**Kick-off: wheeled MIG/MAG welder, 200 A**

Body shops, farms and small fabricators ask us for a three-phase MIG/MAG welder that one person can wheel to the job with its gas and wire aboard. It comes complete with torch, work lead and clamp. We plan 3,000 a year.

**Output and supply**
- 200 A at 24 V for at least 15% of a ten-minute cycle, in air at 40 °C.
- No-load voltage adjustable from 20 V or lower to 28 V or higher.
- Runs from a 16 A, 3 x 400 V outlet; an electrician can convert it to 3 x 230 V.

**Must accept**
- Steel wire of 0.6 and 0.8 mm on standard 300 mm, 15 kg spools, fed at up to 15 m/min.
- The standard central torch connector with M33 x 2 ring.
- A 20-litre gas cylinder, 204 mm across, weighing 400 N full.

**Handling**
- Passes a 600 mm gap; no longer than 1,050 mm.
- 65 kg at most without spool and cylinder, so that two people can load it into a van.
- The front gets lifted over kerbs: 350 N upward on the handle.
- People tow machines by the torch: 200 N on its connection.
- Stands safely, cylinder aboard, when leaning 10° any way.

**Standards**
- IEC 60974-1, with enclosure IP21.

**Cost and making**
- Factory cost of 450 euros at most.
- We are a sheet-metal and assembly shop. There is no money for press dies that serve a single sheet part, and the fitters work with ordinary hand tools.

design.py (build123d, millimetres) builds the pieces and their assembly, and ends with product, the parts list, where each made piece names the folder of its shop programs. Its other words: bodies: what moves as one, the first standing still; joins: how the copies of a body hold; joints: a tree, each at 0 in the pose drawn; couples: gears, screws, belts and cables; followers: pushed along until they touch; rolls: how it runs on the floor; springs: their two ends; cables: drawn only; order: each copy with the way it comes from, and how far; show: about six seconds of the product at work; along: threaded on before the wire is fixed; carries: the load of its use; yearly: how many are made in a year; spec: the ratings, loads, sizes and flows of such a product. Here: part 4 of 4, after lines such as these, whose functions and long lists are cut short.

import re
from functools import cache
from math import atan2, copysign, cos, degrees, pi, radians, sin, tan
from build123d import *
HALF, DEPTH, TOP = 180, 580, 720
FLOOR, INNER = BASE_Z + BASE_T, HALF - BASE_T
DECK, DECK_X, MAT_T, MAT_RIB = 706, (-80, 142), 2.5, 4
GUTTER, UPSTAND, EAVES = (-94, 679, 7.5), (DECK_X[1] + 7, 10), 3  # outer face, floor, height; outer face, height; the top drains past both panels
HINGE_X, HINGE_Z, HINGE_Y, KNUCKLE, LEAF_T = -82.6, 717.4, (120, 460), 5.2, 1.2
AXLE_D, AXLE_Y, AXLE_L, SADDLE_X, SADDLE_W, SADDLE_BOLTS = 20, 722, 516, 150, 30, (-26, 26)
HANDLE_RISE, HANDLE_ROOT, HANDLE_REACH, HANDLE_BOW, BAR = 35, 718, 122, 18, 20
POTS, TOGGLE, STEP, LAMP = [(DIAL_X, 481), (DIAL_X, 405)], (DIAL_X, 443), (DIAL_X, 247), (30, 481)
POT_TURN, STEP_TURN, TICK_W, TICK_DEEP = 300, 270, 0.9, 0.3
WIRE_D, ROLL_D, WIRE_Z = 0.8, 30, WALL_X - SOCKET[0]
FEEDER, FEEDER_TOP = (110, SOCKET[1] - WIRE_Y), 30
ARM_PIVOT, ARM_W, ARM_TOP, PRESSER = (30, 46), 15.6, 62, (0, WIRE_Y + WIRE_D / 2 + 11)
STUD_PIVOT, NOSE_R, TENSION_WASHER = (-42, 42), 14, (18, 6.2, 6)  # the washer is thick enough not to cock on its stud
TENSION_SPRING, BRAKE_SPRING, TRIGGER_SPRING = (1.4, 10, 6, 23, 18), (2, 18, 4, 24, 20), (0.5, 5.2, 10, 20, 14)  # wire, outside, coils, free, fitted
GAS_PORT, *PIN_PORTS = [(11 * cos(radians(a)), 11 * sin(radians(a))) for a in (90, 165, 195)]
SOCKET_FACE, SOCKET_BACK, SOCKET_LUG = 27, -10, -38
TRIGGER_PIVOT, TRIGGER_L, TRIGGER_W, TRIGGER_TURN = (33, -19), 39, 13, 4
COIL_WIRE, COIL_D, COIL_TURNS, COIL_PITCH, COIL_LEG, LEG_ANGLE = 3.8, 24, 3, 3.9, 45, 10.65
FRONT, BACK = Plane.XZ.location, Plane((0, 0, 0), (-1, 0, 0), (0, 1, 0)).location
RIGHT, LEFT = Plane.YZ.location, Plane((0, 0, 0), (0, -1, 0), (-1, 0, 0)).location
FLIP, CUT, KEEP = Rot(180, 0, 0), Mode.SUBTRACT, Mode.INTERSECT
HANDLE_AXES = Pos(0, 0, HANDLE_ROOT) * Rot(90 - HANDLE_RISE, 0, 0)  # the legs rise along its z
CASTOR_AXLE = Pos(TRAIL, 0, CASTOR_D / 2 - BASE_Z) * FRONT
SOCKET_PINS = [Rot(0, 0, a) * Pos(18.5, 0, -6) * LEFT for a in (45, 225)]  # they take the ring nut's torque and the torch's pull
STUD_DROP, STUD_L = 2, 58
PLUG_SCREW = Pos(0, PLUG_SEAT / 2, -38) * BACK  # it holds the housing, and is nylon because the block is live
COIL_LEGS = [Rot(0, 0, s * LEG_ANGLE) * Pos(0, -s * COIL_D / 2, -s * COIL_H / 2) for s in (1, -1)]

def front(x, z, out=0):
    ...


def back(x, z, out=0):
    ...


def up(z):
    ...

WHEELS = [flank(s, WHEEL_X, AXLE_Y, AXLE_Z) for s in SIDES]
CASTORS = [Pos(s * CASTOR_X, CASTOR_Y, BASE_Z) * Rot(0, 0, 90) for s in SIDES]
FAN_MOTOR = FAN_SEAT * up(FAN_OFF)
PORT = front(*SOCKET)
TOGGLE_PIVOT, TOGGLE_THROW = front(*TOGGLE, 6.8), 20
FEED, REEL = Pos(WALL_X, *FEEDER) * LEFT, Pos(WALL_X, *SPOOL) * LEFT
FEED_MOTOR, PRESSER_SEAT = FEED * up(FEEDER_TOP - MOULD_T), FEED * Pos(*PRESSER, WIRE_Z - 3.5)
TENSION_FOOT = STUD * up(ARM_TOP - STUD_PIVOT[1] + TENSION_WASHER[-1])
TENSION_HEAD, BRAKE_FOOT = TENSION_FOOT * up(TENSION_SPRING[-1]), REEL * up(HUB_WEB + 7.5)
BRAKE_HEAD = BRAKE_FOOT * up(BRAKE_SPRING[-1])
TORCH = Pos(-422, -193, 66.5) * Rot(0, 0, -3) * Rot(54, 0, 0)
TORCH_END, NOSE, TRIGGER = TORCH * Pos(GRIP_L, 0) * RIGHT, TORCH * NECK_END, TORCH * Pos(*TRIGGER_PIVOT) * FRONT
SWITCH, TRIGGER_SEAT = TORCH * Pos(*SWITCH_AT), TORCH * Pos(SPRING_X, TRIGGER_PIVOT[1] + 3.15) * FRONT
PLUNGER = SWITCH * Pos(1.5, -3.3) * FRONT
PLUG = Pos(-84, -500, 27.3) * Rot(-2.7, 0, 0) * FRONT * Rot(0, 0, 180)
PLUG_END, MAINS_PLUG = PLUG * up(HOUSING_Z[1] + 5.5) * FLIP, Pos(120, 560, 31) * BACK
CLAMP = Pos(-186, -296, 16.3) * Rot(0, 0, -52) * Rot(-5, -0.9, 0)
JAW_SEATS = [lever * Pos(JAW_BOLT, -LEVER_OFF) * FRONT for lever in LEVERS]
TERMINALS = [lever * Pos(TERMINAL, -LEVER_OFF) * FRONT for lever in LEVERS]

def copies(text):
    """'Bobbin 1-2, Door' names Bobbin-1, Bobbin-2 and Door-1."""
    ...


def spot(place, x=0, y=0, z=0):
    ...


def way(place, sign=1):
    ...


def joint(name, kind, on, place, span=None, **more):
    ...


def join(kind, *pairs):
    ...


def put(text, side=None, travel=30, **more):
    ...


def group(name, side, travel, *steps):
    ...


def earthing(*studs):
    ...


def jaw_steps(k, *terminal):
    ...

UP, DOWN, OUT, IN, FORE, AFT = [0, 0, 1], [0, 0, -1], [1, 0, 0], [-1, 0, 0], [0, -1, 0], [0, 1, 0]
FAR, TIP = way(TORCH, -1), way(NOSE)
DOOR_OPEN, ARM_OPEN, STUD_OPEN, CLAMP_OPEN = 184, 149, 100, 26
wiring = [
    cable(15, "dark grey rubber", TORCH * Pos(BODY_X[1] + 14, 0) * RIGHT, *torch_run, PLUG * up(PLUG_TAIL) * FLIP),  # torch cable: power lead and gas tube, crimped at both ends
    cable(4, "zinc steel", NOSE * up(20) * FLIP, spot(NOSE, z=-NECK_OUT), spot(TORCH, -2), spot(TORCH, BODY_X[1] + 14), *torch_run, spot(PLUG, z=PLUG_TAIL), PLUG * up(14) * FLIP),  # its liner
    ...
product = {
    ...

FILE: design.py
    "joins": [
        *join("press", ("Clinch nut 1-2, Earth stud 4", "Front panel"), ("Board standoff 1-4, Earth stud 1, Earth stud 9-14", "Partition"), ("Earth stud 2", "Base"),
              ("Earth stud 3", "Core angle 1"), ("Earth stud 5", "Rear panel"), ("Earth stud 6", "Top"), ("Earth stud 7", "Door"), ("Earth stud 8", "Cover"), ("Braid stud", "Outer lever")),  # clinched before the sheet is coated
        *join("press", ("Axle pin 1-2", "Axle"), ("Minus diode 1-6", "Rectifier plate 1"), ("Plus diode 1-6", "Rectifier plate 2"), ("Impeller", "Fan shaft"),
              ("Contact sleeve 1-2, Socket pin 1-2", "Torch socket"), ("Pin sleeve 1-2", "Plug block"), ("Pressure arm", "Roller pin"),
              ("Tension nut", "Tension knob"), ("Cap screw", "Roll cap"), *[(f"Trigger pin {k}", f"Pin sleeve {k}") for k in (1, 2)]),
        *join("press", ("Tie insert", "Front frame"), ("Knob insert 1", "Dial knob 1"), ("Knob insert 2", "Dial knob 2"), ("Knob insert 3", "Step knob")),  # melted in hot
        *join("solder", ("Gas spigot", "Plug block"), ("Torch body", "Neck")),  # hard-soldered with silver, by torch
        *join("glue", ("Mat", "Top")),
        *join("glue", ("Thermostat 1", "Choke winding"), ("Thermostat 2", "Secondary winding 2")),  # bedded in heat-conducting silicone and bound with glass tape
        *join("glue", ("Choke bobbin 1-2", "Choke winding"), ("Choke core, Choke yoke", "Choke shim"), ("Bobbin 1, Bobbin 3, Bobbin 5", "Core"),
              *[(f"Margin tape {2 * k - 1}-{2 * k}, Coil insulation {k}, Joint wrap {k}", f"Primary winding {k}") for k in (1, 2, 3)], *[(f"Bobbin {k}", f"Margin tape {k}") for k in range(1, 7)],
              *[(f"Secondary winding {k}", f"Coil insulation {k}") for k in (1, 2, 3)]),  # dipped in class H varnish and baked
        *join("snap", ("Finger pull", "Door"), ("Cable bushing 1-2", "Front panel"), ("Grommet 1-3", "Partition"), ("Near grip, Far grip", "Grip ring"), ("Wire spool", "Spool hub"),
              ("Cable sleeve 2", "Plug housing"), ("Nozzle spring", "Nozzle insulator")),
        *join("tie", ("Lead tie", "Inner lever")),
        *join("weld", ("Yoke", "Core")),  # TIG, across both ends of the stack
        *join("clamp", ("Guide clamp 1", "Inlet guide"), ("Guide clamp 2", "Torch socket"), ("Nozzle spring", "Nozzle"),
              ("Hose clip 1, Gas valve", "Hose end 1"), ("Hose clip 2, Hose elbow", "Hose end 2")),
    ],  # the screws of feed motor, pivots, choke, board, pillars and jaws also get thread locker
    "joints": [
        joint("door", "hinge", "frame", back(HINGE_X, HINGE_Z, -DEPTH / 2), [0, DOOR_OPEN], holds_by="hand"),
        *[joint(f"{side} wheel", "hinge", "frame", at) for side, at in zip(("left", "right"), WHEELS)],
        *[joint(f"{side} swivel", "hinge", "frame", at) for side, at in zip(("left", "right"), CASTORS)],
        *[joint(f"{side} castor", "hinge", f"{side} swivel", at * CASTOR_AXLE) for side, at in zip(("left", "right"), CASTORS)],
        joint("speed", "hinge", "frame", front(*POTS[0]) * FLIP, [-POT_TURN / 2, POT_TURN / 2], holds_by=copies("Speed shaft, Speed potentiometer")),
        joint("spot time", "hinge", "frame", front(*POTS[1]) * FLIP, [-POT_TURN / 2, POT_TURN / 2], holds_by=copies("Timer shaft, Timer potentiometer")),
        joint("timer", "hinge", "frame", TOGGLE_PIVOT * LEFT, [0, TOGGLE_THROW], holds_by=copies("Timer lever, Timer switch")),
        joint("step", "hinge", "frame", front(*STEP) * FLIP, [0, STEP_TURN], holds_by=copies("Step shaft, Step switch")),
        joint("fan", "hinge", "frame", FAN_MOTOR * FLIP),  # an open impeller: it draws from the louvres behind it and sweeps the bay
        joint("feed", "hinge", "frame", FEED * FLIP),
        joint("stud", "hinge", "frame", FEED * Pos(*STUD_PIVOT, WIRE_Z), [0, STUD_OPEN], holds_by=copies("Tension washer, Pressure arm")),
        joint("washer", "slide", "stud", TENSION_FOOT, [-STUD_DROP, 1.5]),
        joint("tension", "screw", "stud", TENSION_HEAD * FLIP, [-12 * 360, 5 * 360], pitch=1, comes_out=True),  # 0 to 240 N on the wire; it only stops when the spring closes up, a turn or two later
        joint("arm", "hinge", "frame", FEED * Pos(*ARM_PIVOT, WIRE_Z) * FLIP, [0, ARM_OPEN], after={"stud": 90}, holds_by="hand"),
        joint("roller", "hinge", "arm", PRESSER_SEAT),
        joint("wire", "slide", "frame", PORT * up(-FEEDER[0]), [0, 440], comes_out=True),
        joint("spool", "hinge", "frame", REEL * FLIP, holds_by=copies("Friction washer, Hub flange")),
        joint("brake", "slide", "frame", BRAKE_FOOT, [-1, 4]),
        joint("trigger", "hinge", "frame", TORCH * Pos(*TRIGGER_PIVOT), [0, TRIGGER_TURN]),
        joint("plunger", "slide", "frame", PLUNGER * FLIP, [0, 2.4]),
        joint("plug nut", "turn-slide", "frame", PLUG, [-4.8, 0.2], holds_by="hand"),  # it gives way until spigot and pins have found their holes
        joint("clamp", "hinge", "frame", CLAMP * FLIP, [0, CLAMP_OPEN]),
    ],
    "couples": [{"follows": follower, "drive": drive, "between": copies(text), "friction": True} for follower, drive, text in (
        ("wire", "feed", "Welding wire, Drive roll"), ("roller", "wire", "Roller outer ring, Welding wire"),
        ("spool", "wire", "Wire spool, Welding wire"))],  # the wire is wound on the spool and turns it by its pull
    "followers": [{"joint": name, "between": copies(text), "toward": -1} for name, text in (
        ("washer", "Tension washer, Pressure arm"), ("brake", "Brake washer, Spool hub"), ("plunger", "Switch plunger, Trigger"))],
    "springs": [
        {"copy": "Tension spring-1", "from": ["washer", spot(TENSION_FOOT)], "to": ["tension", spot(TENSION_HEAD)]},
        {"copy": "Brake spring-1", "from": ["brake", spot(BRAKE_FOOT)], "to": ["frame", spot(BRAKE_HEAD)]},
        {"copy": "Trigger spring-1", "from": ["frame", spot(TRIGGER_SEAT)], "to": ["trigger", spot(TRIGGER_SEAT, z=TRIGGER_SPRING[-1])]},
        {"copy": "Clamp spring-1", "from": ["clamp", spot(CLAMP * COIL_LEGS[0], -COIL_LEG)], "to": ["frame", spot(CLAMP * COIL_LEGS[1], -COIL_LEG)]},
    ],
    "cables": wiring,
    "rolls": {"along": FORE, "wheels": [[f"{side} {kind}", f"{name}-{k}"] for kind, name in (("wheel", "Wheel tyre"), ("castor", "Castor wheel")) for k, side in ((1, "left"), (2, "right"))]},
    "order": [  # cables and hose are connected before the lid goes on
        put("Base"), *earthing(2), put("Axle", DOWN), put("Axle saddle 1-2", DOWN), put("Saddle bolt 1-4", UP), put("Saddle nut 1-4", DOWN),
        *[step for k, side in ((1, IN), (2, OUT)) for step in (
            put(f"Wheel washer {2 * k - 1}", side, 90), put(f"Wheel centre {k}, Wheel tyre {k}", side, 90), put(f"Wheel washer {2 * k}", side), put(f"Axle pin {k}", UP, 45),
            put(f"Castor head {k}, Castor fork {k}, Castor wheel {k}", DOWN), put(f"Castor plate {k}", UP), put(f"Castor nut {k}", UP))],
        *group("transformer", UP, 100, put("Core"),
               *[step for k in (1, 2, 3) for step in group(  # the layers are wound one over the other on a mandrel
                   f"coil {k}", UP, 160, put(f"Joint wrap {k}"), put(f"Primary winding {k}", UP, 160), put(f"Margin tape {2 * k - 1}", DOWN), put(f"Margin tape {2 * k}", UP),
                   put(f"Coil insulation {k}", UP, 160), put(f"Secondary winding {k}", UP, 160), put(f"Bobbin {2 * k - 1}", DOWN, 80), put(f"Bobbin {2 * k}", UP, 80))],
               put("Yoke", UP), put("Core angle 1", IN), put("Core angle 2", OUT), put("Core sleeve 1-2", OUT, 80), put("Core washer 1-2", OUT),
               put("Core bolt 1-2", OUT, 100), put("Core nut 1-2", IN), *earthing(3), put("Thermostat 2", OUT)),
        put("Foot bolt 1-2", path=[[0, 0, 20], [-40, 0, 0]]), put("Foot bolt 3-4", path=[[0, 0, 20], [40, 0, 0]]), put("Foot nut 1-4", DOWN),
        *group("partition", UP, 620, put("Partition"), put("Board standoff 1-4", IN), *[put(f"Grommet {k}", OUT) for k in (1, 2, 3)], *earthing(1, *range(9, 15)),
               put("Choke standoff 1-4", OUT), put("Standoff bolt 1-4", IN),
               *group("choke", OUT, 30, put("Choke core"),
                      *group("choke coil", UP, 70, put("Choke bobbin 1"), put("Choke winding", UP, 60), put("Choke bobbin 2", UP, 40)), put("Choke shim", UP), put("Choke yoke", UP), put("Thermostat", OUT)),
               put("Choke screw 1-4", OUT, 60), put("Pillar 1-2", OUT), put("Pillar bolt 1-2", IN),
               *[step for k, diodes, nuts in ((1, "Minus", "Pillar 3-4"), (2, "Plus", "Pillar nut 1-2")) for step in (
                   *group(f"plate {k}", OUT, 30, put(f"Rectifier plate {k}"), put(f"{diodes} diode 1-6", OUT), put(f"Plate bolt {k}", IN), put(f"Plate lug {k}", OUT), put(f"Plate nut {k}", OUT)),
                   put(nuts, OUT))],
               put("Plate thermostat", OUT), put("Thermostat nut", path=[[-8, 0, 0], [0, -60, 0]]),
               put("Contactor, Auxiliary transformer, Link strip, Control board", OUT), put("Unit screw 1-8, Board screw 1-4", OUT),
               *group("feeder", IN, 100, put("Feeder body"), put("Feed motor, Feed shaft", OUT, 50), put("Motor screw 1-4", IN), put("Drive roll", IN),
                      *group("roll cap", IN, 30, put("Roll cap"), put("Cap screw", IN)),
                      put("Pivot nut 1-2", OUT, 40), put("Inlet guide", IN), put("Guide clamp 1", IN), put("Guide screw 1-2", IN),
                      *group("arm", IN, 40, put("Pressure arm"), put("Roller inner ring, Roller outer ring", DOWN), put("Roller pin", IN)), put("Pivot screw 1", IN, 45),
                      put("Tension stud", AFT), put("Pivot screw 2", IN, 45), put("Tension washer", UP, 45), put("Tension spring", UP, 45),
                      *group("tension knob", UP, 30, put("Tension knob"), put("Tension nut", UP))),
               put("Feeder screw 1-4", OUT), put("Spindle stay", OUT), put("Stay screw 1-2", IN),
               put("Spindle washer 1", IN), put("Spindle", IN), put("Spindle washer 2", OUT), put("Spindle nut", OUT), put("Friction washer", IN, 120),
               put("Hub flange", IN, 120), put("Spool hub", IN, 120), put("Brake washer", IN, 60), put("Brake spring", IN, 60), put("Spring washer", IN), put("Brake nut", IN)),
        put("Floor screw 1-2", UP),
        *group("front", FORE, 130, put("Front panel"), put("Clinch nut 1-2", AFT), *earthing(4), put("Handle bracket 1-2", AFT), put("Bracket bolt 1-2", FORE), put("Bracket nut 1-2", AFT),
               put("Speed potentiometer, Speed shaft", AFT), put("Timer potentiometer, Timer shaft", AFT),
               put("Timer switch, Timer lever", AFT, 40), put("Step switch, Step shaft", AFT), put("Potentiometer nut 1-2, Switch nut, Switch screw 1-2", FORE),
               put("Lamp, Cable bushing 1-2", FORE, 45), put("Lamp nut", AFT, 45),
               *group("socket", FORE, 120, put("Torch socket"), put("Outlet tube", FORE, 130), put("Tube screw", DOWN, 15), *[put(f"Trigger contact {k}, Contact sleeve {k}", FORE, 50) for k in (1, 2)],
                      put("Socket flange", FORE, 45), *[put(f"Socket pin {k + 1}", way(PORT * at, -1), 12) for k, at in enumerate(SOCKET_PINS)]),
               put("Flange screw 1-3", FORE), put("Hose elbow", AFT, 90), put("Hose end 2", OUT, 20), put("Hose clip 2", OUT, 20),
               put("Socket nut 1", AFT, 70), put("Socket lug", AFT, 70), put("Socket washer", AFT, 70), put("Socket nut 2", AFT, 70),
               *[step for k, knob in enumerate(("Dial knob 1", "Dial knob 2", "Step knob"), 1) for step in (
                   *group(f"knob {k}", FORE, 30, put(knob), put(f"Knob insert {k}", DOWN, 22)), put(f"Knob screw {k}", DOWN, 22))]),
        put("Seam screw 1-2", FORE), put("Guide clamp 2", IN), put("Guide screw 3-4", IN),
        *group("rear", UP, 620, put("Rear panel"), *earthing(5), put("Gas valve", FORE, 40), put("Valve nut", AFT), put("Hose end 1", FORE), put("Hose clip 1", FORE),
               *group("fan", FORE, 30, put("Fan bracket"), put("Fan motor, Fan shaft", AFT, 60), put("Fan nut 1-2", FORE), put("Impeller", FORE)),
               put("Fan washer 1-2", AFT), put("Fan screw 1-2", AFT)),
        put("Seam screw 3-4", AFT), put("Base screw 1-2", IN), put("Base screw 3-4", OUT),
        *group("frame", FORE, 60, put("Front frame"), put("Tie insert", AFT)), put("Tie screw", path=[[0, 50, 0], [-200, 0, 0]]),
        put("Handle post 1-2", FORE, 30), put("Handle", FORE, 90), put("Limiter 1-2", FORE, 60), put("Frame washer 1-4", FORE, 60),
        put("Frame screw 1-2, Handle screw 1-2", FORE, 110), put("Bracket nut 3-4", AFT),
        put("Wire spool", IN, 140), put("Welding wire", in_place="threaded"),  # the user loads these through the open door
        {"group": "lid", "steps": [put("Top"), *earthing(6), put("Fixed leaf 1, Door leaf 1", IN), put("Fixed leaf 2, Door leaf 2", IN), put("Top rivet 1-4", OUT),
               *group("door", IN, 30, put("Door"), *earthing(7)), put("Door rivet 1-4", IN)]}, put("@lid", path=[[0, EAVES + 1, 0], [0, 0, 560]]),
        put("Finger pull", IN), put("Deck screw 1-5", UP), put("Mat", UP), put("Cylinder holder", AFT), put("Holder screw 1-3", AFT),
        {"group": "cover", "steps": [put("Cover"), *earthing(8)]}, put("@cover", path=[[0, 0, TOP - DECK], [60, 0, 0]]), put("Cover screw 1-4", OUT),
        *group("clamp", UP, 60, put("Outer lever"), put("Braid stud", way(TERMINALS[0])), *jaw_steps(1, "Braid nut"),
               *group("clamp spring", way(JAW_SEATS[0], -1), 50, put("Clamp spring"), put("Clamp bush", way(CLAMP))),
               *group("inner lever", way(CLAMP * BACK), 50, put("Inner lever"), put("Terminal bolt", way(TERMINALS[1])), *jaw_steps(2, "Clamp lug", "Terminal nut")), put("Clamp rivet", way(CLAMP), 40)),
        *group("torch", UP, 60, put("Near grip"), put("Trigger switch, Switch plunger", FAR), put("Trigger", FAR, aside={"Switch plunger-1": way(PLUNGER, -2)}), put("Trigger spring", FAR),
               *group("neck", FAR, 40, put("Neck"), put("Torch body", way(TORCH_END)), put("Neck sleeve", along="Neck-1"),
                      put("Nozzle insulator", TIP), put("Nozzle spring", TIP), put("Diffuser", TIP), put("Contact tip", TIP), put("Nozzle", TIP, 60)),
               put("Far grip", FAR), put("Grip screw 1-2", FAR), put("Cable sleeve 1", way(TORCH_END)), put("Grip ring", way(TORCH_END), 70)),
        *group("plug", UP, 60, put("Plug block"), put("Gas spigot", way(PLUG), 45), *[put(f"Trigger pin {k}, Pin sleeve {k}", way(PLUG), 75) for k in (1, 2)],
               put("Spigot O-ring, Liner O-ring", way(PLUG)), put("Liner collar", way(PLUG)), put("Liner nut", way(PLUG)), put("Plug nut", way(PLUG_END), 70),
               put("Plug housing", way(PLUG_END), 60), put("Plug screw", way(PLUG * PLUG_SCREW), 15), put("Cable sleeve 2", way(PLUG_END))),
        put("Cable tie", in_place="tied"), put("Lead tie", in_place="tied"), put("Mains plug", AFT, 300),
    ],
    "show": [
        {"move": {"step": 180, "speed": 60}, "seconds": 1},
        {"move": {"door": DOOR_OPEN, "clamp": 20}, "seconds": 1.5},
        {"move": {"trigger": TRIGGER_TURN, "clamp": 0}, "seconds": 0.5},
        {"move": {"feed": 400, "fan": 1440}, "seconds": 2, "steady": True},
        {"move": {"trigger": 0, "door": 0}, "seconds": 1.5},
    ],
    "carries": [{"on": ["Spool hub-1"], "newtons": 150}],
    "spec": {"volts": 400, "watts": 7000, "ip": 21,
             "loads": [{"on": "Handle-1", "newtons": 350, "way": UP, "at": spot(HANDLE_AXES, 0, -19, HANDLE_REACH - BAR / 2)},  # lifting the castors over a kerb
                       {"on": "Base-1", "newtons": 400, "way": DOWN, "at": [0, AXLE_Y, FLOOR]}, {"on": "Torch socket-1", "newtons": 200, "way": FORE}],  # cylinder; pull on the torch
             "flows": [{"of": "shielding gas", "bar": 1, "in": spot(PORT, *GAS_PORT, SOCKET_BACK + 6), "out": spot(PORT, *GAS_PORT, SOCKET_FACE - 3), "bore": 2}]},
}
